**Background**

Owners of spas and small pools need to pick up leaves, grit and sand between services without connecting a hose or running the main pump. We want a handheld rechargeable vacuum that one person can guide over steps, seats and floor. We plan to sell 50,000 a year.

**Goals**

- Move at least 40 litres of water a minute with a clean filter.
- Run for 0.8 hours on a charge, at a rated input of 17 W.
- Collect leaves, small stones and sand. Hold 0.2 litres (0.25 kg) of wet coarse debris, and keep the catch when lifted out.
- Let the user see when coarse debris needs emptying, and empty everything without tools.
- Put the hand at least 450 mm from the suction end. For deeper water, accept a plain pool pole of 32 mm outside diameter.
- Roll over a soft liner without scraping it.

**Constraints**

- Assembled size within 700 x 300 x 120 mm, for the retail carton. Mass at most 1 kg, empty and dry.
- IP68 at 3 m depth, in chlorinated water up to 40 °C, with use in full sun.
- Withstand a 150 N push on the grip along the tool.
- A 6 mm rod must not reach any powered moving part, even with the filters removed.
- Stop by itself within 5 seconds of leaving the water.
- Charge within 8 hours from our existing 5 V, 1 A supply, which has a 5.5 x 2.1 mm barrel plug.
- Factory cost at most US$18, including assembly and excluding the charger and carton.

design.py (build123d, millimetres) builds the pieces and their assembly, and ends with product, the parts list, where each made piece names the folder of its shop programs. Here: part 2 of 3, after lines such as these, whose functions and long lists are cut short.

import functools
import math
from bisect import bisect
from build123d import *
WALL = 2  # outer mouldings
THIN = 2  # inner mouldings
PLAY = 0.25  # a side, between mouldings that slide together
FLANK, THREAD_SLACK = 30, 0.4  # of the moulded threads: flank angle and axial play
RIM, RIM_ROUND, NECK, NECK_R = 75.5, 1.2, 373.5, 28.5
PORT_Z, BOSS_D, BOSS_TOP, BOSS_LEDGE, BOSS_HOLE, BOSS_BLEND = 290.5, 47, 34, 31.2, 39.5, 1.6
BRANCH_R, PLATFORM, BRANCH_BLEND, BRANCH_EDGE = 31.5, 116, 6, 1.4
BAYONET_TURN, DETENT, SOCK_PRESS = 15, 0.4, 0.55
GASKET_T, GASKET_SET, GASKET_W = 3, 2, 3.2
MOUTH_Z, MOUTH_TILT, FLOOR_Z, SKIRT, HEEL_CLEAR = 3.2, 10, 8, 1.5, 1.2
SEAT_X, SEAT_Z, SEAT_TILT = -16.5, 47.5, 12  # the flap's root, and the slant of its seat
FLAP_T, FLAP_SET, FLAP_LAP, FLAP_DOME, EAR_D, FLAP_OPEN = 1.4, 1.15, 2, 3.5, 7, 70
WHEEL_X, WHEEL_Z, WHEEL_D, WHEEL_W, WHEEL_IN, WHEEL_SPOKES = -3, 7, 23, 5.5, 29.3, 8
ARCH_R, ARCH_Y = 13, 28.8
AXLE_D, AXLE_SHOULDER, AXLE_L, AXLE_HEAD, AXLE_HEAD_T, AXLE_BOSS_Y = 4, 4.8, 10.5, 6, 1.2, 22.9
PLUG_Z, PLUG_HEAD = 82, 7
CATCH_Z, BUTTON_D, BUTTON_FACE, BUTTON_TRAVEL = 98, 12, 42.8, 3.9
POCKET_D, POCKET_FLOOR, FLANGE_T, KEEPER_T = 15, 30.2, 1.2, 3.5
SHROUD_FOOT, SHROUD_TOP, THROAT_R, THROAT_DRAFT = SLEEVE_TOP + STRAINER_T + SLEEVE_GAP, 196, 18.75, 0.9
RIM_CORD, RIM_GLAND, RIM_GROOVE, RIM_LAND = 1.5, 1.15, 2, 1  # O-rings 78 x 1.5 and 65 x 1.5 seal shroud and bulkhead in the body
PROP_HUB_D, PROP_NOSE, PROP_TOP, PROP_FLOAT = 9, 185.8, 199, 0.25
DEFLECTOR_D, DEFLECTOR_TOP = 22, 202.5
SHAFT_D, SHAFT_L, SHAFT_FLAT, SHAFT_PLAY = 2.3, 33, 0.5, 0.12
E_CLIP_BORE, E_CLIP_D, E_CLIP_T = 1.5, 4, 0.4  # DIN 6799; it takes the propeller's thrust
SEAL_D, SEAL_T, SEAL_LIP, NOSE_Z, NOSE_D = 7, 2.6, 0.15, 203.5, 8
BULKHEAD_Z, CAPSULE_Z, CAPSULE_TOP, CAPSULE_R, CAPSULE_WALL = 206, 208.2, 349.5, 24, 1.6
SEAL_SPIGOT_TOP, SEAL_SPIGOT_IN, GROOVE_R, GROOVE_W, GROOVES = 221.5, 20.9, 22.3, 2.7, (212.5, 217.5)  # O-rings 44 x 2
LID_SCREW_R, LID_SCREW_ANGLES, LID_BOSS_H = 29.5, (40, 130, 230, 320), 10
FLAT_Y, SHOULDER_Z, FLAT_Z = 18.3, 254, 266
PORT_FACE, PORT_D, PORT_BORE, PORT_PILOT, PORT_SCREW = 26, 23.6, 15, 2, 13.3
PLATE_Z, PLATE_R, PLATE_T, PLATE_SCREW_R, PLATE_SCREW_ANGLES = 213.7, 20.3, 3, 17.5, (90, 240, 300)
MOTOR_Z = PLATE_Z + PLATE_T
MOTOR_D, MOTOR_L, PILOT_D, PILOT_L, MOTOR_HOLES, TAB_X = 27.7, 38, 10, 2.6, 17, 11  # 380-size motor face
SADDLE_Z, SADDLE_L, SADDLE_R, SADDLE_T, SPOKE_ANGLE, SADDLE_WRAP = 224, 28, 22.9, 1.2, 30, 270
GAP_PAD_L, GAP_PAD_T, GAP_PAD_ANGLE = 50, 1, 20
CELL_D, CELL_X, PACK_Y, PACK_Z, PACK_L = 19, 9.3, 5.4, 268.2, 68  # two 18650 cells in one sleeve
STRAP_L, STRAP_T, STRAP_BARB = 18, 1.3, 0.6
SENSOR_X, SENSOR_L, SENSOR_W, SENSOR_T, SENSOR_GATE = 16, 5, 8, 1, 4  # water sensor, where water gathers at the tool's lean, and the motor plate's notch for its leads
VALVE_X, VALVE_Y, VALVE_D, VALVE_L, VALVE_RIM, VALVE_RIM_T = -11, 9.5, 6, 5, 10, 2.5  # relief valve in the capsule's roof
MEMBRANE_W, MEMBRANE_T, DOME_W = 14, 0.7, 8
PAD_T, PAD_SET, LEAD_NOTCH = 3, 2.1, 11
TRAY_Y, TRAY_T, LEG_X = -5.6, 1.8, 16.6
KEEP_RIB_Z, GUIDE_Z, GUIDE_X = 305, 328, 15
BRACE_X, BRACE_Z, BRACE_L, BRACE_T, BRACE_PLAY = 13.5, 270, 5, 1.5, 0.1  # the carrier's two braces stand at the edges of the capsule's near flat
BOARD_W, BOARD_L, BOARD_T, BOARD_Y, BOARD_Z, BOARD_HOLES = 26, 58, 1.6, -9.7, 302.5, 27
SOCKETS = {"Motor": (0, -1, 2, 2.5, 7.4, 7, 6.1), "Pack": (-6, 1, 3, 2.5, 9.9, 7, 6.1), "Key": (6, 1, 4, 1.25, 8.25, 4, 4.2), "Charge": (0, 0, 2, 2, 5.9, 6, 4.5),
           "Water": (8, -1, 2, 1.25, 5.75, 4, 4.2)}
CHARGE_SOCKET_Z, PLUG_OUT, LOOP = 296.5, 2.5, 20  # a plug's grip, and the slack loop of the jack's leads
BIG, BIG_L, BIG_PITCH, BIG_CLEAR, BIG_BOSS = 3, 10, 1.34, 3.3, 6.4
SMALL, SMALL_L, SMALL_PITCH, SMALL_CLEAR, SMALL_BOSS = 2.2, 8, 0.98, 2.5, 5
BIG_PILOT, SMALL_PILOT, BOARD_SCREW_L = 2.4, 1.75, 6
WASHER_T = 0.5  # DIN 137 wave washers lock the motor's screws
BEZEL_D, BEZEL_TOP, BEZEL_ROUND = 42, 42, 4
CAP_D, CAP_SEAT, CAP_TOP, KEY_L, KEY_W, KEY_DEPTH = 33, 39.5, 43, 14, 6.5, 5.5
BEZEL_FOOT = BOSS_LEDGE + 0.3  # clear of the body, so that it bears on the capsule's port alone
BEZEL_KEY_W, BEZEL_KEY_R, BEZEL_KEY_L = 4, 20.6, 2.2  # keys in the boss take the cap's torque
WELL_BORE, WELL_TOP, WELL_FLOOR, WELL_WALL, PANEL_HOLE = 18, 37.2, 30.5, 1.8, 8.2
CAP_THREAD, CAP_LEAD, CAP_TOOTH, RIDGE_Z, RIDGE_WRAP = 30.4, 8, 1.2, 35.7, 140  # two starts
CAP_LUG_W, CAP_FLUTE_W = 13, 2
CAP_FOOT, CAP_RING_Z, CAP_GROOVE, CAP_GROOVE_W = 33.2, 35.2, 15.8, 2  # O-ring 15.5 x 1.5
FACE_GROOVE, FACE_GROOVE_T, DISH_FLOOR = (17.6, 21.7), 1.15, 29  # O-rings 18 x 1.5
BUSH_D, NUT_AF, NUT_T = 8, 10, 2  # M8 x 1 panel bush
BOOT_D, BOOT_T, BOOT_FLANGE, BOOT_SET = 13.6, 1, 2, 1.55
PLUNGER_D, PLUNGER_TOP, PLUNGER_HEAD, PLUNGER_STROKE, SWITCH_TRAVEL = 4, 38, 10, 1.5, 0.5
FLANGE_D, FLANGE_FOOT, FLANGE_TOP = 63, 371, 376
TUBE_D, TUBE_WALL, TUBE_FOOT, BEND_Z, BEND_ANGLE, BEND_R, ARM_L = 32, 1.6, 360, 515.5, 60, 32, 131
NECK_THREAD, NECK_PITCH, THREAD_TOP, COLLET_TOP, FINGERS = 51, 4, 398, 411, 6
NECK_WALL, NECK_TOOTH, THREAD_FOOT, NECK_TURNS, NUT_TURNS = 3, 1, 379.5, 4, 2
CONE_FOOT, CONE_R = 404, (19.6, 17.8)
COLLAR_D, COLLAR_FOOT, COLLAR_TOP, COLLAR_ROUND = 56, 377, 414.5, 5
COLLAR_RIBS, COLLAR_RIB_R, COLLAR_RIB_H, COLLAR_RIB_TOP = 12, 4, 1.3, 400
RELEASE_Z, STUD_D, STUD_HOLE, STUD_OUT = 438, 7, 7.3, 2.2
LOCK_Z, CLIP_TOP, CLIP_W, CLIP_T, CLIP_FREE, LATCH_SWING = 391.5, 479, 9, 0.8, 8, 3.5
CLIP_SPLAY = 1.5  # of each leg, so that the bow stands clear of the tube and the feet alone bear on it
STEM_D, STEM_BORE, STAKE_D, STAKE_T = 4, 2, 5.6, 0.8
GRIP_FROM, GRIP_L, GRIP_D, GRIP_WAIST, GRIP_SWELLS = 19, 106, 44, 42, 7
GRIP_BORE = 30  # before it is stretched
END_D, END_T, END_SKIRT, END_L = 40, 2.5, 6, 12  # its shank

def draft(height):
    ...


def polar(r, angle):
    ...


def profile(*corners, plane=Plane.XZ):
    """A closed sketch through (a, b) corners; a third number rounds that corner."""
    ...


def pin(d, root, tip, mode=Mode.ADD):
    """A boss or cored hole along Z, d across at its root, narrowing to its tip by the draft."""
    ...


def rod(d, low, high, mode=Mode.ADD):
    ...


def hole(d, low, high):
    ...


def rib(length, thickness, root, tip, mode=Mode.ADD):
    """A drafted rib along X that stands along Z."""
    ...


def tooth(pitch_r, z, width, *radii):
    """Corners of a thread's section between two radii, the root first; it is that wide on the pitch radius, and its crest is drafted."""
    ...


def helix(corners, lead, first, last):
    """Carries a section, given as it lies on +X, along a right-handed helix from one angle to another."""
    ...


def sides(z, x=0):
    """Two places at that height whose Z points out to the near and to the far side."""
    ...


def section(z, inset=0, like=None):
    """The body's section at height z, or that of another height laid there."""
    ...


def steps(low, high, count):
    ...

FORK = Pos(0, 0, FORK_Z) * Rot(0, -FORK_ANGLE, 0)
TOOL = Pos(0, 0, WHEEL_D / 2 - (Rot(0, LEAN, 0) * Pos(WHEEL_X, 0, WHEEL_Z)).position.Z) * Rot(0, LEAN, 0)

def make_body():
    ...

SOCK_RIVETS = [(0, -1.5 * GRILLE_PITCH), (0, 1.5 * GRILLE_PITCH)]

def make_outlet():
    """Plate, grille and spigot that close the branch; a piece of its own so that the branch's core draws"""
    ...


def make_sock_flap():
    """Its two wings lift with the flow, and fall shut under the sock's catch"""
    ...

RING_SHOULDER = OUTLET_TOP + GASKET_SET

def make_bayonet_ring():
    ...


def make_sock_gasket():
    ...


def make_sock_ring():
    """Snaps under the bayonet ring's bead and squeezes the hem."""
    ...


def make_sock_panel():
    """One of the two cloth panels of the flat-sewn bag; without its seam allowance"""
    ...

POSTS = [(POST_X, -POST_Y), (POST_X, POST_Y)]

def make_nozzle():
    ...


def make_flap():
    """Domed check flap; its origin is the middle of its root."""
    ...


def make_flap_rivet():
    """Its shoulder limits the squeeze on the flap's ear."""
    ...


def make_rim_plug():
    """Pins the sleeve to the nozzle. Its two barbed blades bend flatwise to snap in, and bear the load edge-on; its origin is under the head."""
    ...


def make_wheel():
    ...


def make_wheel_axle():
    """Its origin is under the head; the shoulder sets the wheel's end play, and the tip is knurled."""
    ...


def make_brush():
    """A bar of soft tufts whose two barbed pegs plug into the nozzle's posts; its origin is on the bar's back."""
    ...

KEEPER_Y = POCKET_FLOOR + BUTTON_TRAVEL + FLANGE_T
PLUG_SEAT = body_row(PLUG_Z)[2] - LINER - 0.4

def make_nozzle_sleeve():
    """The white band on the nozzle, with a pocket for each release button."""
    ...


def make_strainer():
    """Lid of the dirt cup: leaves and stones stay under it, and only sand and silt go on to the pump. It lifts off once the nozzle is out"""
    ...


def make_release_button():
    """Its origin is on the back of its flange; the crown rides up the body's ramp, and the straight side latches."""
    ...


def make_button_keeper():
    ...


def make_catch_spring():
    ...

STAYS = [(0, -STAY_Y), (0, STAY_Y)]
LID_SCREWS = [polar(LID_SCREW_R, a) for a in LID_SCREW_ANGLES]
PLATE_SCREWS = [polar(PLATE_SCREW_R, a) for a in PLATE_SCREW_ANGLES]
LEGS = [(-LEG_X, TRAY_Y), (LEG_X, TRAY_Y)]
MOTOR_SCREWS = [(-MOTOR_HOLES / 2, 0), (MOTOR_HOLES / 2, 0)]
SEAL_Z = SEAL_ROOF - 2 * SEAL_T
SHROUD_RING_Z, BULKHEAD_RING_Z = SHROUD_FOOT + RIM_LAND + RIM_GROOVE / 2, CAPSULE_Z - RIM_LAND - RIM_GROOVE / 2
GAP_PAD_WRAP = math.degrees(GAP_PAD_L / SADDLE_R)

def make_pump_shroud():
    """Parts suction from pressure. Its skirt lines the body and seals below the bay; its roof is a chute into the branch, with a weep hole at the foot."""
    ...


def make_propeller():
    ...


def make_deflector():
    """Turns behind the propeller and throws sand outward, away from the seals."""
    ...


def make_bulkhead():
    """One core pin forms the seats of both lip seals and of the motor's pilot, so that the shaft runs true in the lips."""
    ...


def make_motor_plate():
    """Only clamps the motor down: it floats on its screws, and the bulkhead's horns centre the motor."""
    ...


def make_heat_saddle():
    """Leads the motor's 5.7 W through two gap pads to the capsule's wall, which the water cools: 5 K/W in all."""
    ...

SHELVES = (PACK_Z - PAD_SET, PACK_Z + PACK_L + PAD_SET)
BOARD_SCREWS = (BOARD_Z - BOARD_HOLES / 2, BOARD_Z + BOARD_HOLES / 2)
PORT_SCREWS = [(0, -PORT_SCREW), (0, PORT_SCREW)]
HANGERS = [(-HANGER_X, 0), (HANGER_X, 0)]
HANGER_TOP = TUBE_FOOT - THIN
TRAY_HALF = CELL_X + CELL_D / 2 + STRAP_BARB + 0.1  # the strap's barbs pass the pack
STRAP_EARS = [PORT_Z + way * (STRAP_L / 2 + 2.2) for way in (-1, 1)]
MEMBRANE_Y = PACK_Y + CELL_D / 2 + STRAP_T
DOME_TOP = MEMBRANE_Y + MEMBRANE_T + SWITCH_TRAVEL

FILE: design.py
def capsule_form(out):
    """The capsule's room, grown by out: a cone with two flats above the motor."""
    top, flat = CAPSULE_TOP - CAPSULE_WALL + out, FLAT_Y + out
    with BuildPart() as form:
        revolve(profile((0, CAPSULE_Z), (CAPSULE_R + out, CAPSULE_Z), (CAPSULE_R + out - draft(top - CAPSULE_Z), top, 2 + out), (0, top)), Axis.Z)
        for way in (-1, 1):
            cheek = [(CAPSULE_R + out, SHOULDER_Z + out / 4), (flat, FLAT_Z + out / 4), (flat - draft(top - FLAT_Z), top + 1), (40, top + 1)]
            extrude(profile(*[(way * y, z) for y, z in cheek], plane=Plane.YZ), 40, both=True, mode=Mode.SUBTRACT)
    return form.part


def guide_rib(tip, length=12):
    """Hangs from the capsule's roof; its edge lies at x = 0, and its tip is a lead-in."""
    with BuildPart() as guide:
        for z, lead in ((CAPSULE_TOP, 0), (tip + 6, 0), (tip, 1.6)):
            with BuildSketch(Plane.XY.offset(z)), Locations((length, 0)):
                Rectangle(length - lead - draft(CAPSULE_TOP - z), 2.4 - 2 * draft(CAPSULE_TOP - z), align=(Align.MAX, Align.CENTER))
        loft(ruled=True)
    return guide.part


def capsule_room():
    """Its ribs keep the pack in its cradle, and the top of the carrier from swaying."""
    with BuildPart() as room:
        add(capsule_form(0))
        revolve(profile((0, CAPSULE_Z), (CAPSULE_R + 0.6, CAPSULE_Z), (CAPSULE_R - 0.1, CAPSULE_Z + 1.5), (0, CAPSULE_Z + 1.5)), Axis.Z)
        for way in (-1, 1):
            add(Pos(way * CELL_X, PACK_Y + CELL_D / 2 + 0.1) * Rot(0, 0, 90) * guide_rib(KEEP_RIB_Z), mode=Mode.SUBTRACT)
            add(Pos(way * GUIDE_X, TRAY_Y - TRAY_T / 2 - 0.1) * Rot(0, 0, -90) * guide_rib(GUIDE_Z), mode=Mode.SUBTRACT)
            add(Pos(way * (TRAY_HALF + 0.1), TRAY_Y) * Rot(0, 0, 90 - 90 * way) * guide_rib(GUIDE_Z), mode=Mode.SUBTRACT)
    return room.part


def make_capsule():
    with BuildPart() as capsule:
        add(capsule_form(CAPSULE_WALL))
        for angle in LID_SCREW_ANGLES:
            with Locations(Rot(0, 0, angle) * Pos(LID_SCREW_R, 0)):
                pin(BIG_BOSS, CAPSULE_Z, CAPSULE_Z + LID_BOSS_H)
                with Locations((-3, 0)):
                    rib(3.5, 3.5, CAPSULE_Z, CAPSULE_Z + LID_BOSS_H)
                hole(BIG_PILOT, CAPSULE_Z, CAPSULE_Z + LID_BOSS_H - 1.4)
        with Locations(*HANGERS):
            pin(BIG_BOSS + 0.4, CAPSULE_TOP, HANGER_TOP)
            pin(BIG_PILOT + 0.1, HANGER_TOP, TUBE_FOOT - BIG_L - 0.7, Mode.SUBTRACT)
        with Locations((VALVE_X, VALVE_Y)):
            hole(VALVE_D + 0.1, CAPSULE_TOP - 2 * CAPSULE_WALL, CAPSULE_TOP + 1)
        with BuildPart():  # a pointed cross finds the hole in the well's floor, and lets it drain
            with PolarLocations(0, 2, angular_range=180):
                rib(7, 1.6, CAPSULE_TOP, TUBE_FOOT + 3)
            revolve(profile((0, CAPSULE_TOP), (3, CAPSULE_TOP), (2.85, TUBE_FOOT - 1), (1.2, TUBE_FOOT + 3), (0, TUBE_FOOT + 3)), Axis.Z, mode=Mode.INTERSECT)
        with Locations(*sides(PORT_Z)):
            pin(PORT_D, FLAT_Y, PORT_FACE)
            with Locations(*PORT_SCREWS):
                pin(SMALL_BOSS + 1, FLAT_Y, PORT_FACE)
                hole(SMALL_PILOT, DISH_FLOOR - SMALL_L - 0.6, PORT_FACE)
            pin(FACE_GROOVE[0] + 0.3, PORT_FACE, FLAT_Y - 2, Mode.SUBTRACT)
        add(capsule_room(), mode=Mode.SUBTRACT)
    return capsule.part


def pack_section(z, grow=0):
    with BuildSketch(Plane.XY.offset(z)) as sketch:
        with Locations((0, PACK_Y)):
            SlotCenterToCenter(2 * CELL_X, CELL_D + 2 * grow)
    return sketch.sketch


def make_carrier():
    """A tray on two legs: the pack lies on its back between two shelves, the board stands on its front, and two braces take the push on the key."""
    half, reach = TRAY_HALF, PACK_Y + CELL_D / 2 - 1.4
    low, high = SHELVES[0] - THIN, SHELVES[1] + THIN
    tray = Plane.XZ.offset(-TRAY_Y)
    with BuildPart() as shelves:
        for z, thickness, tall in ((SHELVES[0] - THIN / 2, THIN, reach), (SHELVES[1] + THIN / 2, THIN, reach), (PACK_Z + 8, 1.5, PACK_Y - 3), (PACK_Z + PACK_L - 8, 1.5, PACK_Y - 3)):
            with Locations(Pos(0, 0, z) * Rot(-90, 0, 0)):
                rib(2 * half, thickness, TRAY_Y, tall)
        extrude(profile((-half, TRAY_Y), (half, TRAY_Y), (half, reach, 8), (-half, reach, 8), plane=Plane.XY.offset(low)), high - low, mode=Mode.INTERSECT)
        extrude(pack_section(PACK_Z, 0.1), PACK_L, mode=Mode.SUBTRACT)
        with Locations(Pos(0, 0, high) * Rot(-90, 0, 0)):
            rib(LEAD_NOTCH + 0.4, 8, reach + 1, PACK_Y, Mode.SUBTRACT)
    with BuildPart() as carrier:
        with BuildSketch(tray):
            with Locations((0, (low + high) / 2)):
                Rectangle(2 * half, high - low)
            with Locations(*[(x, (MOTOR_Z + 4 + low) / 2) for x, _ in LEGS]):
                Rectangle(SMALL_BOSS - 0.4, low - MOTOR_Z - 4)
            with Locations(*[(0, z) for z in STRAP_EARS]):
                Rectangle(2 * (half + STRAP_T), 4)
        extrude(amount=TRAY_T / 2, both=True)
        add(shelves.part)
        with Locations(*[Pos(x, TRAY_Y, (MOTOR_Z + 6 + low) / 2) * Rot(0, 90, 0) * Rot(turn, 0, 0) for x, _ in LEGS for turn in (-90, 90)]):
            rib(low - MOTOR_Z - 4, 1.5, 0, 2.3)
        with Locations(*[Pos(x, 0, BRACE_Z) * Rot(0, 90, 0) * Rot(-90, 0, 0) for x in (-BRACE_X, BRACE_X)]):
            rib(BRACE_L, BRACE_T, TRAY_Y, BRACE_PLAY + draft(BRACE_Z + BRACE_L / 2 - FLAT_Z) - FLAT_Y)
        fillet(carrier.edges(Select.NEW), TRAY_T / 2)
        with Locations(*LEGS):
            rod(SMALL_BOSS, MOTOR_Z, MOTOR_Z + 7.5)
            hole(SMALL_PILOT, MOTOR_Z, MOTOR_Z + 6)
        with Locations(*[Pos(0, 0, z) * Rot(-90, 0, 0) for z in BOARD_SCREWS]):
            pin(SMALL_BOSS, TRAY_Y, BOARD_Y)
            pin(SMALL_BOSS, TRAY_Y, PACK_Y - CELL_D / 2 - 0.1)
            pin(SMALL_PILOT + 0.05, BOARD_Y, BOARD_Y - BOARD_T + BOARD_SCREW_L + 0.5, Mode.SUBTRACT)  # blind, so that no screw meets a cell
    return carrier.part


def make_pack_strap():
    """Snaps over the tray's edges, holds the pack in its cradle, and carries the power key behind the far port."""
    def bow(z):
        less = draft(z)
        x, y, hook, r = TRAY_HALF + 0.1 + less, PACK_Y + CELL_D / 2 + less, TRAY_Y - TRAY_T / 2 - 0.05 - less, CELL_D / 2 + 0.3 + less
        t, tip = STRAP_T - 2 * less, hook - 2.4 + 2 * less
        side = [(x, y, r), (x, hook), (x - STRAP_BARB - 0.1, hook), (x - STRAP_BARB - 0.1, hook - 0.5), (x + 0.4, tip), (x + t, tip), (x + t, y + t, r + t)]
        return profile(*side, *[(-a, *rest) for a, *rest in side[::-1]], plane=Plane.XY.offset(z))
    with BuildPart() as strap:
        loft([bow(z) for z in (-STRAP_L / 2, 0, STRAP_L / 2)], ruled=True)
    return strap.part


def make_cell_pad():
    with BuildPart() as pad:
        with BuildSketch():
            SlotOverall(2 * CELL_X + CELL_D - 3, CELL_D - 3)
            with Locations((0, CELL_D / 2)):
                RectangleRounded(LEAD_NOTCH, CELL_D, 1.5, mode=Mode.SUBTRACT)
        extrude(amount=PAD_T)
    return pad.part


def make_control_board():
    with BuildPart() as board:
        with BuildSketch():
            RectangleRounded(BOARD_W, BOARD_L, 1)
            with GridLocations(0, BOARD_HOLES, 1, 2):
                Circle(SMALL_CLEAR / 2, mode=Mode.SUBTRACT)
        extrude(amount=BOARD_T)
    return board.part


# ---------------------------------------------------------------- bezels

PANEL_BACK = WELL_FLOOR - THIN
CAP_PITCH, CAP_PITCH_R, DISH_R = CAP_LEAD / 2, (CAP_THREAD - CAP_TOOTH) / 2 + 0.1, CAP_THREAD / 2 + 0.2
CAP_LUG_X, CAP_LUG_FOOT = WELL_BORE / 2 + WELL_WALL + 0.4, RIDGE_Z - CAP_PITCH + 0.4


def ridge_windows():
    """Under each ridge of the thread the dish is open, so that the core can form the ridge's underside."""
    window = helix([(DISH_R + 0.1, RIDGE_Z), (PORT_D / 2 + 0.5, RIDGE_Z), (PORT_D / 2 + 0.5, RIDGE_Z - 11), (DISH_R + 0.1 + draft(11), RIDGE_Z - 11)], CAP_LEAD, -RIDGE_WRAP / 2, RIDGE_WRAP / 2)
    return [Rot(0, 0, turn) * window for turn in (0, 180)]


def make_bezel():
    """Plugs a boss of the body and seals on the capsule's port: a well, and round it a dish with a coarse thread; Z points outward."""
    r, recess, well, (g_in, g_out) = BEZEL_D / 2, CAP_D / 2 + 0.3, WELL_BORE / 2, (d / 2 for d in FACE_GROOVE)
    roof, pilot, under = CAP_SEAT - THIN, PORT_FACE - PORT_PILOT, PORT_FACE + FACE_GROOVE_T
    ridge = helix(tooth(CAP_PITCH_R, RIDGE_Z, (CAP_PITCH - THREAD_SLACK) / 2, DISH_R + 0.4, DISH_R - CAP_TOOTH), CAP_LEAD, -RIDGE_WRAP / 2, RIDGE_WRAP / 2)
    with BuildPart() as bezel:
        revolve(profile((r - THIN + 0.1, BEZEL_FOOT), (r - 0.1, BEZEL_FOOT), (r, BEZEL_FOOT + 1.2), (r - 0.15, BEZEL_TOP, BEZEL_ROUND - 0.2), (recess + 0.1, BEZEL_TOP), (recess, CAP_SEAT),
                        (DISH_R + 0.4, CAP_SEAT), (DISH_R + 0.06, CAP_SEAT - 0.4), (DISH_R - 0.05, DISH_FLOOR), (well + WELL_WALL + 0.1, DISH_FLOOR), (well + WELL_WALL, WELL_TOP),
                        (well + 0.5, WELL_TOP), (well + draft(WELL_TOP - WELL_FLOOR), WELL_TOP - 1), (well, WELL_FLOOR), (PANEL_HOLE / 2, WELL_FLOOR), (PANEL_HOLE / 2, PANEL_BACK),
                        (PORT_BORE / 2 - 0.1, PANEL_BACK), (PORT_BORE / 2, pilot), (g_in - 0.4, pilot), (g_in, pilot + 0.5), (g_in, under), (g_out, under), (g_out, PORT_FACE),
                        (PORT_D / 2, PORT_FACE), (PORT_D / 2 + 0.1, under), (DISH_R + 1.6, under), (DISH_R + 1.75, roof), (r - THIN, roof)), Axis.Z)
        add(ridge_windows(), mode=Mode.SUBTRACT)
        with PolarLocations(0, 2):
            add(ridge)
        with PolarLocations(BEZEL_KEY_R - 0.7, 2, 90):
            rib(1.4, BEZEL_KEY_W, BEZEL_FOOT + 0.5, BEZEL_FOOT - BEZEL_KEY_L)
        with Locations(*PORT_SCREWS):
            pin(SMALL_BOSS - 0.4, under, PORT_FACE)
            hole(SMALL_CLEAR, PORT_FACE, DISH_FLOOR)
    return bezel.part


def cap_flutes():
    """One across each sector of the cap's thread: it sheds sand, and frees the mould's jaws where they meet."""
    with BuildPart() as flute:
        with Locations((CAP_THREAD / 2, 0)):
            rib(2 * CAP_TOOTH + 0.8, CAP_FLUTE_W, CAP_LUG_FOOT, CAP_SEAT)
    return [Rot(0, 0, turn) * flute.part for turn in (0, 180)]


@functools.cache
def cap_lugs():
    """Two sectors of the cap's thread; the mould's jaws pass between them. Drawn tight, with the play on the idle flank."""
    groove = tooth(CAP_PITCH_R, RIDGE_Z + THREAD_SLACK / 2 - 0.05, (CAP_PITCH + THREAD_SLACK) / 2, CAP_THREAD / 2 + 0.2, CAP_THREAD / 2 - CAP_TOOTH)
    turn = helix(groove, CAP_LEAD, -45, 45)
    with BuildPart() as lug:
        rod(CAP_THREAD, CAP_LUG_FOOT, CAP_SEAT)
        half = CAP_LUG_W / 2
        extrude(profile((CAP_LUG_X, 0), (CAP_LUG_X + 2 * draft(half), -half), (CAP_D, -half), (CAP_D, half), (CAP_LUG_X + 2 * draft(half), half), plane=Plane.XY), CAP_SEAT, dir=(0, 0, 1), mode=Mode.INTERSECT)
        with Locations((0, 0, 0), (0, 0, -CAP_PITCH)):
            add(turn, mode=Mode.SUBTRACT)
        add(cap_flutes()[0], mode=Mode.SUBTRACT)
    return [Rot(0, 0, turn) * lug.part for turn in (0, 180)]


def make_charge_cap():
    """Its plug carries an O-ring in a groove, and seals in the well over the charging socket; the recess takes a key or a coin."""
    r, plug, root = CAP_D / 2, WELL_BORE / 2 - 0.1, CAP_GROOVE / 2
    low, high, hollow = CAP_RING_Z - CAP_GROOVE_W / 2, CAP_RING_Z + CAP_GROOVE_W / 2, CAP_TOP - KEY_DEPTH - 1.8
    with BuildPart() as cap:
        revolve(profile((0, CAP_TOP), (r, CAP_TOP, 1), (r, CAP_SEAT), (plug, CAP_SEAT), (plug, high), (root, high), (root, low), (plug, low), (plug, CAP_FOOT + 0.4), (plug - 0.4, CAP_FOOT),
                        (root - 1.7, CAP_FOOT), (root - 1.8, hollow), (0, hollow)), Axis.Z)
        add(cap_lugs())
        with BuildSketch(Plane.XY.offset(CAP_TOP)):
            RectangleRounded(KEY_W, KEY_L, 1.2)
        extrude(amount=-KEY_DEPTH, taper=3, mode=Mode.SUBTRACT)
        with Locations(*[Pos(x, 0) * Rot(0, 0, 90) for x in (-5.3, 5.3)]):  # cored beside the recess
            rib(5, 1.9, CAP_FOOT, CAP_SEAT + 1.3, Mode.SUBTRACT)
    return cap.part


def make_switch_ring():
    """Screws down on the boot's flange; two holes take a pin spanner"""
    r, plug, bore, foot = CAP_D / 2, WELL_BORE / 2 - 0.1, BOOT_D / 2 + 0.2, WELL_FLOOR + BOOT_SET
    with BuildPart() as ring:
        revolve(profile((bore + 3, CAP_TOP), (r, CAP_TOP, 1), (r, CAP_SEAT), (plug, CAP_SEAT), (plug, foot + 0.4), (plug - 0.4, foot), (bore, foot), (bore + 0.1, CAP_TOP - 2)), Axis.Z)
        add(cap_lugs())
        with GridLocations(26, 0, 2, 1):
            hole(2.5, CAP_TOP - 2, CAP_TOP)
    return ring.part


def make_switch_plunger():
    """Carries the push from the boot to the key, and the lamp's light back; its head stops a hard push on the well's floor"""
    head = WELL_FLOOR + PLUNGER_STROKE
    with BuildPart() as plunger:
        pin(PLUNGER_D, head, DOME_TOP)
        rod(PLUNGER_HEAD, head, head + 1.4)
        pin(PLUNGER_D, head + 1.4, PLUNGER_TOP)
        with PolarLocations(0, 2, angular_range=180):
            rib(PANEL_HOLE - 0.5, 1.4, head, PANEL_BACK - 1.5)
    return plunger.part


def make_switch_boot():
    """Translucent, so that the key's lamp shines through"""
    r, top = BOOT_D / 2, CAP_TOP - 0.3
    with BuildPart() as boot:
        revolve(profile((r - BOOT_T, WELL_FLOOR), (WELL_BORE / 2 - 0.3, WELL_FLOOR), (WELL_BORE / 2 - 0.3, WELL_FLOOR + BOOT_FLANGE), (r, WELL_FLOOR + BOOT_FLANGE), (r - 0.1, top, 3), (0, top),
                        (0, PLUNGER_TOP), (PLUNGER_D / 2, PLUNGER_TOP), (PLUNGER_D / 2 + 0.5, top - BOOT_T), (r - 0.1 - BOOT_T, top - BOOT_T, 2)), Axis.Z)
    return boot.part


# ---------------------------------------------------------------- handle

ELBOW = Pos(0, 0, BEND_Z) * Rot(0, BEND_ANGLE, 0)
BEND_LEG = BEND_R * math.tan(math.radians(BEND_ANGLE / 2))
SOCKET_R = TUBE_D / 2 + PLAY
STUDS = sides(RELEASE_Z) + sides(LOCK_Z)
NECK_ROOT, NECK_PITCH_R, NUT_BORE = NECK_THREAD / 2 - NECK_TOOTH, NECK_THREAD / 2 - 0.4, NECK_THREAD / 2 + 0.1


def add_thread(z, turns, *radii):
    """The neck's or the collar's thread, turn by turn from that height."""
    turn = helix(tooth(NECK_PITCH_R, z, (NECK_PITCH - THREAD_SLACK) / 2, *radii), NECK_PITCH, 0, 360)
    for k in range(turns):
        add(Pos(0, 0, k * NECK_PITCH) * turn)


def lock_slots():
    """Two slots up the well's wall; the handle's lower studs catch under their round ends."""
    half, foot = STUD_D / 2 + PLAY, TUBE_FOOT - THIN
    with BuildPart() as slots:
        for side in sides(0):
            with BuildSketch(Plane(side).offset(SOCKET_R - 1.2)):
                with BuildLine():
                    ThreePointArc((-half, LOCK_Z), (0, LOCK_Z + half), (half, LOCK_Z))
                    Polyline((-half, LOCK_Z), (-half - draft(LOCK_Z - foot), foot), (half + draft(LOCK_Z - foot), foot), (half, LOCK_Z))
                make_face()
            extrude(amount=5)
    return slots.part


def make_handle_socket():
    """Flange, threaded neck, slotted collet and the well that the tube stands in."""
    r, neck, pilot, foot = FLANGE_D / 2, NECK_THREAD / 2, NECK_R - WALL - 0.1, TUBE_FOOT - THIN
    grip, mouth, under = TUBE_D / 2 - 0.02, SOCKET_R + draft(THREAD_TOP - TUBE_FOOT) - 0.1, THREAD_TOP - WALL
    with BuildPart() as socket:
        revolve(profile((3, foot), (SOCKET_R + THIN - 0.1, foot, 1), (mouth + THIN, under), (neck - NECK_WALL, under), (neck - NECK_WALL + 0.3, NECK),
                        (pilot - THIN, NECK - 1.5), (pilot - THIN + 0.1, NECK - 4), (pilot - 0.4, NECK - 4), (pilot, NECK - 3), (pilot, NECK),
                        (NECK_R + 0.15, NECK), (NECK_R + 0.2, FLANGE_FOOT), (r, FLANGE_FOOT, 1.5), (r, FLANGE_TOP, 2.5),
                        (NECK_ROOT, FLANGE_TOP), (NECK_ROOT, THREAD_TOP - 0.6), (NECK_ROOT - 0.6, THREAD_TOP),
                        (CONE_R[0] + 0.1, THREAD_TOP), (CONE_R[0], CONE_FOOT), (CONE_R[1], COLLET_TOP), (grip + 0.6, COLLET_TOP), (grip, COLLET_TOP - 1), (grip, COLLET_TOP - 4),
                        (mouth, THREAD_TOP), (SOCKET_R - 0.1, TUBE_FOOT), (3, TUBE_FOOT), plane=Plane.YZ), Axis.Z)
        with PolarLocations(neck - NECK_WALL - 1.8, 4, 45):  # stays between well and neck
            rib(5.6, 1.6, under, NECK + 1)
        with PolarLocations(CONE_R[1], FINGERS):
            rib(8, 2, COLLET_TOP + 1, THREAD_TOP, Mode.SUBTRACT)
        add(lock_slots(), mode=Mode.SUBTRACT)
        with Locations(*HANGERS):
            hole(BIG_CLEAR, foot, TUBE_FOOT)
        add_thread(THREAD_FOOT, NECK_TURNS, NECK_ROOT - 0.2, neck)
    return socket.part


def make_collar():
    """Its cone squeezes the collet on the tube. Its thread is shallow enough to strip off the core, as a jar's lid does."""
    r, roof, mouth = COLLAR_D / 2, COLLAR_TOP - 2.5, NUT_BORE + 0.35
    with BuildPart() as grip_rib:
        revolve(profile((0, COLLAR_FOOT), (COLLAR_RIB_R, COLLAR_FOOT), (COLLAR_RIB_R - 0.4, COLLAR_RIB_TOP, COLLAR_RIB_R - 1), (0, COLLAR_RIB_TOP)), Axis.Z)
    with BuildPart() as collar:
        revolve(profile((0, COLLAR_FOOT), (r, COLLAR_FOOT), (r - 0.5, COLLAR_TOP, COLLAR_ROUND), (0, COLLAR_TOP)), Axis.Z)
        with PolarLocations(r + COLLAR_RIB_H - COLLAR_RIB_R, COLLAR_RIBS):
            add(Rot(0, 0, 180) * grip_rib.part)
        revolve(profile((0, COLLAR_FOOT), (0, COLLAR_TOP), (TUBE_D / 2 + 0.4, COLLAR_TOP), (TUBE_D / 2 + 0.4, roof), (CONE_R[1] - 0.05, roof), (CONE_R[1], COLLET_TOP),
                        (CONE_R[0], CONE_FOOT), (CONE_R[0] + 1.5, CONE_FOOT), (CONE_R[0] + 1.7, roof - 0.5), (NUT_BORE - 0.5, roof - 0.5, 2),
                        (NUT_BORE, THREAD_TOP), (mouth, COLLAR_FOOT + 0.6), (mouth + 0.4, COLLAR_FOOT)), Axis.Z, mode=Mode.SUBTRACT)
        add_thread(THREAD_FOOT + (NECK_PITCH + THREAD_SLACK) / 2 - 0.05, NUT_TURNS, mouth + 0.2, mouth - 0.1 - NECK_TOOTH)
    return collar.part


def make_handle_tube():
    with BuildPart() as tube:
        with BuildLine(Plane.XZ):
            x, z = polar(ARM_L, 90 - BEND_ANGLE)
            FilletPolyline((0, TUBE_FOOT), (0, BEND_Z), (x, BEND_Z + z), radius=BEND_R)
        with BuildSketch(Plane.XY.offset(TUBE_FOOT)):
            Circle(TUBE_D / 2)
            Circle(TUBE_D / 2 - TUBE_WALL, mode=Mode.SUBTRACT)
        sweep()
        with Locations(*STUDS):
            hole(STUD_HOLE, 0, TUBE_D)
    return tube.part


CLIP_Y = math.sqrt((TUBE_D / 2 - TUBE_WALL) ** 2 - (CLIP_W / 2) ** 2) + 0.1  # the edges of its feet press on the tube
CLIP_FOOT, (SPLAY_COS, SPLAY_SIN) = LOCK_Z - CLIP_W / 2, polar(1, CLIP_SPLAY)
CLIP_R = (CLIP_Y * SPLAY_COS - (CLIP_TOP - CLIP_FOOT) * SPLAY_SIN) / (1 - SPLAY_SIN)  # outside of the bow
CLIP_ROOT = CLIP_TOP - CLIP_R


def down_leg(y, z):
    """How far a place lies down the spring's leg from the end of its bow."""
    return (CLIP_ROOT - z) * SPLAY_COS + y * SPLAY_SIN


CLIP_LEG = down_leg(CLIP_Y, CLIP_FOOT)
CLIP_HOLES = [down_leg((TUBE_D - TUBE_WALL) / 2, z) for z in (RELEASE_Z, LOCK_Z)]
CLIP_FACES = [side * Rot(-CLIP_SPLAY, 0, 0) * Pos(0, 0, CLIP_R) for side in sides(CLIP_ROOT)]
STUD_SEATS = [face * Pos(0, -down) for down in CLIP_HOLES for face in CLIP_FACES]
STUD_L = TUBE_D / 2 + STUD_OUT - abs(STUD_SEATS[0].position.Y)


def make_handle_spring():
    """A V of strip inside the tube: pressing its upper studs draws the lower ones out of the socket"""
    with BuildPart() as spring:
        with BuildSketch(Plane.YZ):
            with BuildLine(mode=Mode.PRIVATE) as bow:
                CenterArc((0, CLIP_ROOT), CLIP_R - CLIP_T / 2, CLIP_SPLAY, 180 - 2 * CLIP_SPLAY)
            trace(bow.edges(), CLIP_T)
        extrude(amount=CLIP_W / 2, both=True)
        with BuildSketch(*[Plane(face) for face in CLIP_FACES]) as legs:
            Rectangle(CLIP_W, CLIP_LEG, align=(Align.CENTER, Align.MAX))
            fillet(legs.vertices().group_by(Axis.Y)[0], 2)
            with Locations(*[(0, -down) for down in CLIP_HOLES]):
                Circle((STEM_D + 0.1) / 2, mode=Mode.SUBTRACT)
        extrude(amount=-CLIP_T)
    return spring.part


def make_handle_stud():
    """Its origin is on the strip's face; the hollow stem is staked over behind the strip."""
    r, stem, bore, back = STUD_D / 2, STEM_D / 2, STEM_BORE / 2, -CLIP_T - STAKE_T
    with BuildPart() as stud:
        revolve(profile((0, STUD_L), (r, STUD_L, 0.6), (r, 0), (stem, 0), (stem, -CLIP_T), (STAKE_D / 2, -CLIP_T), (STAKE_D / 2, back, 0.5), (bore, back),
                        (bore, STUD_L - THIN), (0, STUD_L - THIN)), Axis.Z)
    return stud.part


def make_grip():
    """Foam, with seven swells, stretched over the tube."""
    bore, length = GRIP_BORE / 2, GRIP_L
    waists = steps(2, length - 2, GRIP_SWELLS + 1)
    with BuildPart() as grip:
        with BuildSketch(Plane.XZ):
            with BuildLine():
                for a, b in zip(waists, waists[1:]):
                    ThreePointArc((GRIP_WAIST / 2, a), (GRIP_D / 2, (a + b) / 2), (GRIP_WAIST / 2, b))
                RadiusArc((GRIP_WAIST / 2 - 2.5, 0), (GRIP_WAIST / 2, waists[0]), -2.8)
                RadiusArc((GRIP_WAIST / 2, waists[-1]), (GRIP_WAIST / 2 - 2.5, length), -2.8)
                Polyline((GRIP_WAIST / 2 - 2.5, 0), (bore, 0), (bore, length), (GRIP_WAIST / 2 - 2.5, length))
            make_face()
        revolve(axis=Axis.Z)
    return grip.part


def make_end_plug():
    """Its origin is on the tube's end; the hole lets the handle flood and drain."""
    r, shank = END_D / 2, TUBE_D / 2 - TUBE_WALL - 0.03
    with BuildPart() as plug:
        revolve(profile((2, END_T), (r - 0.1, END_T, 4), (r, -END_SKIRT), (r - THIN, -END_SKIRT), (r - THIN - 0.2, 0, 1.5), (shank, 0), (shank - draft(END_L), -END_L + 1), (shank - 0.7, -END_L),
                        (shank - 1.8, -END_L), (shank - 2, 0), (2, 0)), Axis.Z)
    return plug.part


# ---------------------------------------------------------------- bought parts

def screw(d, length, head_d, head_t):
    with BuildPart() as part:
        revolve(profile((0, -length), (0.4 * d, -length), (d / 2, -length + 0.15 * d), (d / 2, 0), (head_d / 2, 0), (head_d / 2, head_t, head_t / 2), (0, head_t)), Axis.Z)
        with Locations((0, 0, head_t)), PolarLocations(0, 2, angular_range=180):
            Box(head_d / 2, d / 5, head_t, mode=Mode.SUBTRACT)
    return part.part


def make_tapping_screw():
    return screw(BIG, BIG_L, 5.3, 2)


def make_small_screw():
    return screw(SMALL, SMALL_L, 3.9, 1.5)


def make_board_screw():
    return screw(SMALL, BOARD_SCREW_L, 3.9, 1.5)


def make_motor_screw():
    return screw(2.5, 6, 5, 2.1)


def make_wave_washer():
    with BuildPart() as washer:
        rod(6, 0, WASHER_T)
        hole(2.7, 0, WASHER_T)
    return washer.part


def make_e_clip():
    with BuildPart() as clip:
        with BuildSketch():
            Circle(E_CLIP_D / 2)
            Circle(E_CLIP_BORE / 2, mode=Mode.SUBTRACT)
            Rectangle(E_CLIP_D, 0.85 * E_CLIP_BORE, align=(Align.MIN, Align.CENTER), mode=Mode.SUBTRACT)
        extrude(amount=E_CLIP_T)
    return clip.part


def o_ring(bore, cord):
    with BuildPart() as ring:
        Torus((bore + cord) / 2, cord / 2)
    return ring.part


def make_bulkhead_o_ring():
    return o_ring(44, 2)


def make_port_o_ring():
    return o_ring(18, 1.5)


def make_cap_o_ring():
    return o_ring(15.5, 1.5)


def rim_o_ring(z):
    """As it lies in its groove, which follows the body's section."""
    way_round = section(0, WALL + RIM_GLAND / 2, z).outer_wire()
    with BuildPart() as ring:
        with BuildSketch(Plane(way_round @ 0, z_dir=way_round % 0)):
            Circle(RIM_CORD / 2)
        sweep(path=way_round)
    return ring.part


def make_shroud_seal():
    return rim_o_ring(SHROUD_RING_Z)


def make_bulkhead_seal():
    return rim_o_ring(BULKHEAD_RING_Z)


def make_gap_pad():
    """As it lies on the saddle, before the capsule squeezes it."""
    with BuildPart() as pad:
        revolve(profile((SADDLE_R, 0), (SADDLE_R + GAP_PAD_T, 0), (SADDLE_R + GAP_PAD_T, SADDLE_L), (SADDLE_R, SADDLE_L)), Axis.Z, GAP_PAD_WRAP)
    return pad.part


def make_lip_seal():
    r, lip = SEAL_D / 2 + 0.04, SHAFT_D / 2 - SEAL_LIP
    with BuildPart() as seal:
        revolve(profile((r, 0), (r, SEAL_T), (lip + 0.4, SEAL_T), (lip, 0.7), (lip, 0.3), (lip + 0.6, 0.3), (lip + 1, SEAL_T - 0.8), (r - 0.8, SEAL_T - 0.8), (r - 0.8, 0)), Axis.Z)
    return seal.part


def make_motor():
    """Can, magnets, bushes and brush cap; its origin is on its face."""
    with BuildPart() as motor:
        revolve(profile((0, -PILOT_L), (PILOT_D / 2, -PILOT_L, 0.5), (PILOT_D / 2, 0), (MOTOR_D / 2, 0, 1), (MOTOR_D / 2, MOTOR_L, 0.5),
                        (PILOT_D / 2, MOTOR_L), (PILOT_D / 2, MOTOR_L + 2.4, 0.8), (0, MOTOR_L + 2.4)), Axis.Z)
        hole(SHAFT_D + 0.04, -PILOT_L, MOTOR_L + 2.4)
        hole(MOTOR_D - 9, 6, MOTOR_L - 5)
        with Locations(*MOTOR_SCREWS):
            hole(2.5, 0, 4.5)
        with Locations((0, 0, MOTOR_L + 2.5)), GridLocations(2 * TAB_X, 0, 2, 1):
            Box(0.5, 3, 5)
    return motor.part

def make_motor_rotor():
    """Armature and stainless shaft, with a flat and a groove for the clip; end, groove and flat are bevelled to spare the seals' lips."""
    r, neck, groove, flat = SHAFT_D / 2, E_CLIP_BORE / 2, PROP_NOSE - MOTOR_Z, DEFLECTOR_TOP + PROP_FLOAT - MOTOR_Z
    with BuildPart() as rotor:
        revolve(profile((0, -SHAFT_L), (r - 0.35, -SHAFT_L), (r, 0.9 - SHAFT_L), (r, groove - E_CLIP_T), (neck, groove - E_CLIP_T), (neck, groove + 0.05), (r - 0.25, groove + 0.05),
                        (r, groove + 0.6), (r, MOTOR_L + 3), (0, MOTOR_L + 3)), Axis.Z)
        rod(MOTOR_D - 10, 6.1, MOTOR_L - 5.1)
        extrude(profile((r - SHAFT_FLAT, -SHAFT_L), (r + SHAFT_FLAT, -SHAFT_L), (r + SHAFT_FLAT, flat + 1), (r - SHAFT_FLAT, flat - 1)), SHAFT_D, both=True, mode=Mode.SUBTRACT)
    return rotor.part


def make_battery_pack():
    with BuildPart() as pack:
        extrude(pack_section(0), PACK_L)
    return pack.part


def make_charge_jack():
    """For a 5.5 x 2.1 barrel plug."""
    with BuildPart() as jack:
        rod(10, 0, 2)
        rod(BUSH_D, -8, 0)
        rod(6.5, -13, -8)
        hole(5.7, -7, 2)
        rod(2, -7, 1)
    return jack.part


def make_jack_gasket():
    with BuildPart() as gasket:
        with BuildSketch():
            Circle(BUSH_D / 2 + 3)
            Circle(BUSH_D / 2, mode=Mode.SUBTRACT)
        extrude(amount=1)
    return gasket.part


def make_panel_nut():
    with BuildPart() as nut:
        with BuildSketch():
            RegularPolygon(NUT_AF / 2, 6, major_radius=False)
            Circle(BUSH_D / 2, mode=Mode.SUBTRACT)
        extrude(amount=NUT_T)
    return nut.part


def make_power_key():
    """A membrane key; its origin is on its adhesive back."""
    with BuildPart() as key:
        with BuildSketch():
            RectangleRounded(MEMBRANE_W, MEMBRANE_W, 1.5)
        extrude(amount=MEMBRANE_T)
        with BuildSketch(Plane.XY.offset(MEMBRANE_T)):
            RectangleRounded(DOME_W + 0.1, DOME_W + 0.1, 1.5)
        extrude(amount=-SWITCH_TRAVEL - 0.1, mode=Mode.SUBTRACT)
    return key.part


def make_key_dome():
    with BuildPart() as dome:
        with BuildSketch(Plane.XY.offset(MEMBRANE_T - 0.1)):
            RectangleRounded(DOME_W, DOME_W, 1.5)
        extrude(amount=SWITCH_TRAVEL + 0.1)
    return dome.part


def make_water_sensor():
    """Two bare tracks on a strip of board; its origin is on its adhesive back."""
    with BuildPart() as sensor:
        with BuildSketch():
            Rectangle(SENSOR_L, SENSOR_W)
        extrude(amount=SENSOR_T)
    return sensor.part


def make_relief_valve():
    """A one-way cartridge, drawn shut; its origin is under its rim."""
    with BuildPart() as valve:
        rod(VALVE_D, -VALVE_L, 0)
        rod(VALVE_RIM, 0, VALVE_RIM_T)
        hole(3, -VALVE_L, -2)
        hole(3, 1, VALVE_RIM_T)
    return valve.part


def plug_shape(kind, grow=0):
    """A keyed JST plug; y = 0 is its socket's mouth, z = 0 the board."""
    *_, width, depth, height = SOCKETS[kind]
    with BuildPart() as plug:
        with Locations((0, (PLUG_OUT - depth + 1) / 2, height / 2)):
            Box(width - 1.6 + grow, depth - 1 + PLUG_OUT, height - 1.6 + grow)
            with Locations((0, 0, height / 2 - 0.6)):
                Box(1.2 + grow, depth - 1 + PLUG_OUT, 1.2)
    return plug.part


def socket_shape(kind):
    *_, width, depth, height = SOCKETS[kind]
    with BuildPart() as socket:
        Box(width, depth, height, align=(Align.CENTER, Align.MAX, Align.MIN))
        add(plug_shape(kind, -0.04), mode=Mode.SUBTRACT)
    return socket.part


# ---------------------------------------------------------------- assembly

BRANCH = TOOL * FORK
PORTS = [TOOL * side for side in sides(PORT_Z)]
CATCHES = [TOOL * side for side in sides(CATCH_Z)]
HUBS = [TOOL * side for side in sides(WHEEL_Z, WHEEL_X)]
BOARD = PORTS[0] * Pos(0, BOARD_Z - PORT_Z, -BOARD_Y)
PLUGS = {kind: BOARD * Pos(x, end * BOARD_L / 2, BOARD_T) * Rot(0, 0, 90 - 90 * end) if end else BOARD * Pos(x, CHARGE_SOCKET_Z - BOARD_Z + height / 2, BOARD_T + depth) * Rot(90, 0, 0)
         for kind, (x, end, *_, depth, height) in SOCKETS.items()}
FLIP = Rot(180, 0, 0)
JACK_SEAT = WELL_FLOOR + 0.8  # on its squeezed gasket


def at(x, y, z, frame=TOOL):
    return [round(v, 3) for v in (frame * Pos(x, y, z)).position]


def way(x, y, z, frame=TOOL):
    return [round(v, 5) for v in (frame * Pos(x, y, z)).position - frame.position]


UP, DOWN, NEAR, FAR, UPRIGHT = way(0, 0, 1), way(0, 0, -1), [0, -1, 0], [0, 1, 0], way(0, 0, 1, BRANCH)


def lead(d, colour, *points):
    return {"d": d, "finish": f"{colour} plastic", "through": [["frame", at(*p), way(*heading)] for p, heading in points]}


def poles(kind):
    """Where the wires leave that plug, and their places in the row."""
    x, end, count, pitch, _, depth, height = SOCKETS[kind]
    out, z = (height / 2, BOARD_Z + end * (BOARD_L / 2 + PLUG_OUT)) if end else (depth + PLUG_OUT, CHARGE_SOCKET_Z)
    return [((x + k * pitch, BOARD_Y - BOARD_T - out, z), k) for k in steps((1 - count) / 2, (count - 1) / 2, count)]


def put(names, side=None, travel=30, **more):
    return {"put": names if isinstance(names, list) else [names], **({"from": side, "travel": travel} if side else {}), **more}


def copies(name, first, last):
    return [f"{name}-{k}" for k in range(first, last + 1)]


def thread(male, d, pitch, low, high):
    return [{"male": male, "d": d, "pitch": pitch, "from": [0, 0, high], "to": [0, 0, low]}]


def made(name, material, finish, **more):
    return {name: {"folder": name.lower().replace(" ", "_"), "material": material, "finish": finish, **more}}


if __name__ == "__main__":
    bezel, wheel, axle, button, keeper, spring = make_bezel(), make_wheel(), make_wheel_axle(), make_release_button(), make_button_keeper(), make_catch_spring()
    rivet, rim_plug, panel, pad, seal, gap_pad = make_flap_rivet(), make_rim_plug(), make_sock_panel(), make_cell_pad(), make_lip_seal(), make_gap_pad()
    big, small, motor_screw, washer, stud = make_tapping_screw(), make_small_screw(), make_motor_screw(), make_wave_washer(), make_handle_stud()
    big_o_ring, port_o_ring, board_screw = make_bulkhead_o_ring(), make_port_o_ring(), make_board_screw()
    assembly = Compound(children=[
        TOOL * make_body(),  # Body-1
        BRANCH * make_outlet(),  # Outlet-1
        BRANCH * Pos(0, 0, PLATFORM) * make_sock_flap(),  # Sock flap-1
        BRANCH * Rot(0, 0, BAYONET_TURN / 2) * make_bayonet_ring(),  # Bayonet ring-1
        BRANCH * Pos(0, 0, RING_SHOULDER - GASKET_T) * make_sock_gasket(),  # Sock gasket-1
        BRANCH * make_sock_ring(),  # Sock ring-1
        *[BRANCH * Rot(0, 0, turn) * panel for turn in (0, 180)],  # Sock panel
        TOOL * make_nozzle(),  # Nozzle-1
        TOOL * make_nozzle_sleeve(),  # Nozzle sleeve-1
        TOOL * make_strainer(),  # Strainer-1
        *[TOOL * side * Pos(0, 0, PLUG_SEAT) * Rot(0, 0, 90) * rim_plug for side in sides(PLUG_Z)],  # Rim plug
        *[side * Pos(0, 0, KEEPER_Y - FLANGE_T) * button for side in CATCHES],  # Release button
        *[side * Pos(0, 0, KEEPER_Y) * keeper for side in CATCHES],  # Button keeper
        *[side * Pos(0, 0, POCKET_FLOOR) * spring for side in CATCHES],  # Catch spring
        TOOL * Pos(SEAT_X, 0, SEAT_Z) * make_flap(),  # Flap-1
        *[TOOL * Pos(x, y, SEAT_Z + FLAP_SET) * rivet for x, y in POSTS],  # Flap rivet
        *[BRANCH * Pos(x, y, PLATFORM + FLAP_SET) * rivet for x, y in SOCK_RIVETS],  # Flap rivet
        *[side * Pos(0, 0, WHEEL_IN) * wheel for side in HUBS],  # Wheel
        *[side * Pos(0, 0, ARCH_Y + AXLE_SHOULDER) * axle for side in HUBS],  # Wheel axle
        TOOL * Pos(0, 0, FLOOR_Z) * make_brush(),  # Brush-1
        TOOL * make_pump_shroud(),  # Pump shroud-1
        TOOL * Pos(0, 0, SHROUD_RING_Z) * make_shroud_seal(),  # Shroud seal-1
        TOOL * make_propeller(),  # Propeller-1
        TOOL * make_deflector(),  # Deflector-1
        TOOL * Pos(0, 0, PROP_NOSE - E_CLIP_T) * make_e_clip(),  # E-clip-1
        TOOL * make_bulkhead(),  # Bulkhead-1
        TOOL * Pos(SENSOR_X, 0, CAPSULE_Z) * make_water_sensor(),  # Water sensor-1
        TOOL * Pos(0, 0, BULKHEAD_RING_Z) * make_bulkhead_seal(),  # Bulkhead seal-1
        *[TOOL * Pos(0, 0, SEAL_Z + k * SEAL_T) * seal for k in range(2)],  # Lip seal
        *[TOOL * Pos(0, 0, z) * big_o_ring for z in GROOVES],  # Bulkhead O-ring
        TOOL * Pos(0, 0, PLATE_Z) * make_motor_plate(),  # Motor plate-1
        TOOL * Pos(0, 0, MOTOR_Z) * make_motor(),  # Motor-1
        TOOL * Pos(0, 0, MOTOR_Z) * make_motor_rotor(),  # Motor rotor-1
        *[TOOL * Pos(x, y, PLATE_Z - WASHER_T) * washer for x, y in MOTOR_SCREWS],  # Wave washer
        *[TOOL * Pos(x, y, PLATE_Z - WASHER_T) * FLIP * motor_screw for x, y in MOTOR_SCREWS],  # Motor screw
        TOOL * Pos(0, 0, SADDLE_Z) * make_heat_saddle(),  # Heat saddle-1
        *[TOOL * Pos(0, 0, SADDLE_Z) * Rot(0, 0, middle - GAP_PAD_WRAP / 2) * gap_pad for middle in (GAP_PAD_ANGLE, 180 - GAP_PAD_ANGLE)],  # Gap pad
        TOOL * make_carrier(),  # Carrier-1
        *[TOOL * Pos(0, PACK_Y, z) * pad for z in (SHELVES[0], SHELVES[1] - PAD_T)],  # Cell pad
        TOOL * Pos(0, 0, PACK_Z) * make_battery_pack(),  # Battery pack-1
        TOOL * Pos(0, 0, PORT_Z) * make_pack_strap(),  # Pack strap-1
        PORTS[1] * Pos(0, 0, MEMBRANE_Y) * make_power_key(),  # Power key-1
        PORTS[1] * Pos(0, 0, MEMBRANE_Y) * make_key_dome(),  # Key dome-1
        BOARD * make_control_board(),  # Control board-1
        PLUGS["Motor"] * socket_shape("Motor"),  # Motor socket-1
        PLUGS["Motor"] * plug_shape("Motor"),  # Motor plug-1
        PLUGS["Charge"] * socket_shape("Charge"),  # Charge socket-1
        PLUGS["Charge"] * plug_shape("Charge"),  # Charge plug-1
        PLUGS["Pack"] * socket_shape("Pack"),  # Pack socket-1
        PLUGS["Pack"] * plug_shape("Pack"),  # Pack plug-1
        PLUGS["Key"] * socket_shape("Key"),  # Key socket-1
        PLUGS["Key"] * plug_shape("Key"),  # Key plug-1
        PLUGS["Water"] * socket_shape("Water"),  # Water socket-1
        PLUGS["Water"] * plug_shape("Water"),  # Water plug-1
        TOOL * make_capsule(),  # Capsule-1
        TOOL * Pos(VALVE_X, VALVE_Y, CAPSULE_TOP) * make_relief_valve(),  # Relief valve-1
        *[TOOL * Pos(x, y, PLATE_Z) * FLIP * small for x, y in LEGS],  # Small screw
        *[TOOL * Pos(x, y, MOTOR_Z) * small for x, y in PLATE_SCREWS],  # Small screw
        *[BOARD * Pos(0, z - BOARD_Z, BOARD_T) * board_screw for z in BOARD_SCREWS],  # Board screw
        *[TOOL * Pos(x, y, BULKHEAD_Z) * FLIP * big for x, y in LID_SCREWS],  # Tapping screw
        *[TOOL * Pos(x, y, SHROUD_TOP - THIN) * FLIP * big for x, y in STAYS],  # Tapping screw
        *[TOOL * Pos(x, y, TUBE_FOOT) * big for x, y in HANGERS],  # Tapping screw
        *[side * bezel for side in PORTS],  # Bezel
        *[side * Pos(x, y, DISH_FLOOR) * small for side in PORTS for x, y in PORT_SCREWS],  # Small screw
        *[side * Pos(0, 0, PORT_FACE + FACE_GROOVE_T / 2) * port_o_ring for side in PORTS],  # Port O-ring
        PORTS[0] * Pos(0, 0, CAP_RING_Z) * make_cap_o_ring(),  # Cap O-ring-1
        PORTS[0] * Pos(0, 0, JACK_SEAT) * make_charge_jack(),  # Charge jack-1
        PORTS[0] * Pos(0, 0, WELL_FLOOR) * make_jack_gasket(),  # Jack gasket-1
        PORTS[0] * Pos(0, 0, PANEL_BACK - NUT_T) * make_panel_nut(),  # Panel nut-1
        PORTS[0] * make_charge_cap(),  # Charge cap-1
        PORTS[1] * make_switch_plunger(),  # Switch plunger-1
        PORTS[1] * make_switch_boot(),  # Switch boot-1
        PORTS[1] * make_switch_ring(),  # Switch ring-1
        TOOL * make_handle_socket(),  # Handle socket-1
        TOOL * make_collar(),  # Collar-1
        TOOL * make_handle_tube(),  # Handle tube-1
        TOOL * make_handle_spring(),  # Handle spring-1
        *[TOOL * seat * stud for seat in STUD_SEATS],  # Handle stud
        TOOL * ELBOW * Pos(0, 0, GRIP_FROM) * make_grip(),  # Grip-1
        TOOL * ELBOW * Pos(0, 0, ARM_L) * make_end_plug(),  # End plug-1
    ])

    WHITE, BLUE, BLACK = "#e9eaef plastic", "#1b74b0 plastic", "black plastic"
    STAINLESS = {"material": "stainless steel 316", "finish": "stainless steel"}
    MOTOR = "brushed DC motor RS-380 7.4 V 17 W 6000 rpm, sintered bushes, stainless shaft 2.3 x 33 with flat and groove, 100 nF across its tabs"
    SWITCH = "self-adhesive membrane key switch 14 x 14, momentary, 6 N dome, with red and green LED and four leads"
    EPDM = {"material": "rubber EPDM", "finish": "black rubber"}
    SERIES = {"Motor": "XH 2-pole 3 A", "Pack": "XH 3-pole 3 A", "Key": "GH 4-pole 1 A", "Charge": "PH 2-pole 2 A top-entry", "Water": "GH 2-pole 1 A"}
    X, Y, Z, BACK_X, BACK_Y, BACK_Z = (1, 0, 0), (0, 1, 0), (0, 0, 1), (-1, 0, 0), (0, -1, 0), (0, 0, -1)
    PACK_TOP, TAB_Z = PACK_Z + PACK_L, MOTOR_Z + MOTOR_L + 3.5

    product = {
        "name": "Cordless spa and pool vacuum",
        "yearly": 50000,
        "pieces": {
            **made("Body", "ASA", WHITE), **made("Outlet", "ASA", WHITE), **made("Sock flap", "silicone", "white rubber"),
            **made("Bayonet ring", "ASA", BLUE), **made("Sock gasket", "foam", "black foam"), **made("Sock ring", "PP", WHITE),
            **made("Sock panel", "fabric", "#e2e2e6 fabric"),
            **made("Nozzle", "PC", "clear"), **made("Nozzle sleeve", "ASA", WHITE), **made("Strainer", "PP", WHITE), **made("Rim plug", "acetal (POM)", BLUE),
            **made("Release button", "acetal (POM)", BLUE), **made("Button keeper", "ASA", WHITE),
            **made("Catch spring", "stainless steel 316", "stainless steel"),  # spring-hard, as is the handle's strip
            **made("Flap", "rubber EPDM", "#45465a rubber"), **made("Flap rivet", "acetal (POM)", "#45465a plastic"),
            **made("Wheel", "acetal (POM)", WHITE), **made("Wheel axle", "stainless steel 316", "stainless steel"), **made("Brush", "TPE", "#d4d4d8 plastic"),
            **made("Pump shroud", "ABS", WHITE), **made("Propeller", "acetal (POM)", BLACK), **made("Deflector", "acetal (POM)", BLACK),
            **made("Bulkhead", "ABS", BLACK), **made("Motor plate", "PBT-GF30", BLACK), **made("Heat saddle", "aluminium 6063-T6", "aluminium"),
            **made("Carrier", "ABS V0", "grey plastic"), **made("Pack strap", "ABS V0", "grey plastic"), **made("Cell pad", "foam", "black foam"),
            **made("Control board", "FR4", "green"), **made("Capsule", "ABS", "grey plastic"),
            **made("Bezel", "ASA", WHITE), **made("Charge cap", "acetal (POM)", BLUE), **made("Switch ring", "acetal (POM)", BLUE), **made("Switch plunger", "PC", "clear"),
            **made("Switch boot", "silicone", "#6aa9d6 rubber"), **made("Jack gasket", "silicone", "white rubber"),
            **made("Handle socket", "ASA", WHITE), **made("Collar", "PP", BLUE),  # PP and acetal in sunlight are UV-stabilised grades
            **made("Handle tube", "PVC", WHITE), **made("Handle stud", "acetal (POM)", WHITE, set=True),
            **made("Handle spring", "stainless spring steel 316", "stainless steel", flexible=True),
            **made("Grip", "foam", "#1b74b0 foam"), **made("End plug", "PVC", WHITE),
            "Motor": {"bought": MOTOR, "finish": "zinc steel", "grams": 50,
                      "threads": [{"male": False, "d": 2.5, "pitch": 0.45, "from": [x, y, 0], "to": [x, y, 4.5]} for x, y in MOTOR_SCREWS]},
            "Motor rotor": {"bought": MOTOR, "grams": 22, **STAINLESS},  # only its shaft is stainless
            "Battery pack": {"bought": "Li-ion battery pack 2S 18650, 7.4 V 2000 mAh, with protection board and 100k NTC thermistor", "finish": "#1560c0 plastic", "grams": 98},
            "Gap pad": {"bought": "thermal gap pad 50 x 28 x 1, 1.5 W/mK, self-adhesive, with a slip film on its face", "material": "silicone", "finish": "grey rubber", "grams": 2.8},
            "Charge jack": {"bought": "sealed DC panel jack 5.5 x 2.1, 5 V 2 A, M8 x 1 bush, with two 70 mm leads", "finish": "nickel", "grams": 3, "threads": thread(True, BUSH_D, 1, -8, 0)},
            "Power key": {"bought": SWITCH, "finish": BLACK, "grams": 0.5},
            "Key dome": {"bought": SWITCH, "finish": WHITE, "grams": 0.1},
            "Water sensor": {"bought": "water sensor strip 5 x 8 x 1, two gilt tracks, self-adhesive, with two 90 mm leads", "material": "FR4", "finish": "green", "grams": 0.3},
            "Relief valve": {"bought": "one-way relief valve cartridge 6 x 7.5 with 10 mm rim, opens at 0.4 bar", "material": "ABS", "finish": BLACK, "grams": 0.4},
            "Panel nut": {"bought": "panel nut M8 x 1, 10 across flats", "threads": thread(False, BUSH_D, 1, 0, NUT_T), **STAINLESS},
            **{f"{kind} {part}": {"bought": f"JST {series} {part}", "finish": "white plastic", "material": "PA6", "grams": 0.3} for kind, series in SERIES.items() for part in ("socket", "plug")},
            "Lip seal": {"bought": "rotary shaft lip seal 2.3 x 7 x 2.6 FKM, greased", "material": "rubber FKM", "finish": "black rubber"},
            "Bulkhead O-ring": {"bought": "ORING 44x2", **EPDM}, "Port O-ring": {"bought": "ORING 18x1.5", **EPDM}, "Cap O-ring": {"bought": "ORING 15.5x1.5", **EPDM},
            "Shroud seal": {"bought": "EPDM O-ring 78 x 1.5", **EPDM}, "Bulkhead seal": {"bought": "EPDM O-ring 65 x 1.5", **EPDM},
            "Tapping screw": {"bought": "thread-forming pan head screw for plastics K30 x 10, A4", "threads": thread(True, BIG, -BIG_PITCH, -BIG_L, 0), **STAINLESS},
            "Small screw": {"bought": "thread-forming pan head screw for plastics K22 x 8, A4", "threads": thread(True, SMALL, -SMALL_PITCH, -SMALL_L, 0), **STAINLESS},
            "Board screw": {"bought": "thread-forming pan head screw for plastics K22 x 6, A4", "threads": thread(True, SMALL, -SMALL_PITCH, -BOARD_SCREW_L, 0), **STAINLESS},
            "Motor screw": {"bought": "ISO7045 M2.5x6", **STAINLESS},
            "Wave washer": {"bought": "DIN137 M2.5", **STAINLESS},
            "E-clip": {"bought": "DIN6799 1.5", **STAINLESS},
        },
        "bodies": {
            "frame": ["Body-1"],
            "rotor": ["Motor rotor-1", "Propeller-1", "Deflector-1", "E-clip-1"],
            "nozzle": ["Nozzle-1", "Nozzle sleeve-1", "Strainer-1", "Flap-1", "Brush-1", *[f"{name}-{k}" for name in ("Rim plug", "Button keeper", "Catch spring", "Flap rivet", "Wheel axle") for k in (1, 2)]],
            "near wheel": ["Wheel-1"], "far wheel": ["Wheel-2"], "near button": ["Release button-1"], "far button": ["Release button-2"],
            "sock": ["Bayonet ring-1", "Sock gasket-1", "Sock ring-1", "Sock panel-1", "Sock panel-2"],
            "cap": ["Charge cap-1", "Cap O-ring-1"], "plunger": ["Switch plunger-1", "Key dome-1"], "collar": ["Collar-1"],
            "handle": ["Handle tube-1", "Handle spring-1", *copies("Handle stud", 1, 4), "Grip-1", "End plug-1"],
        },
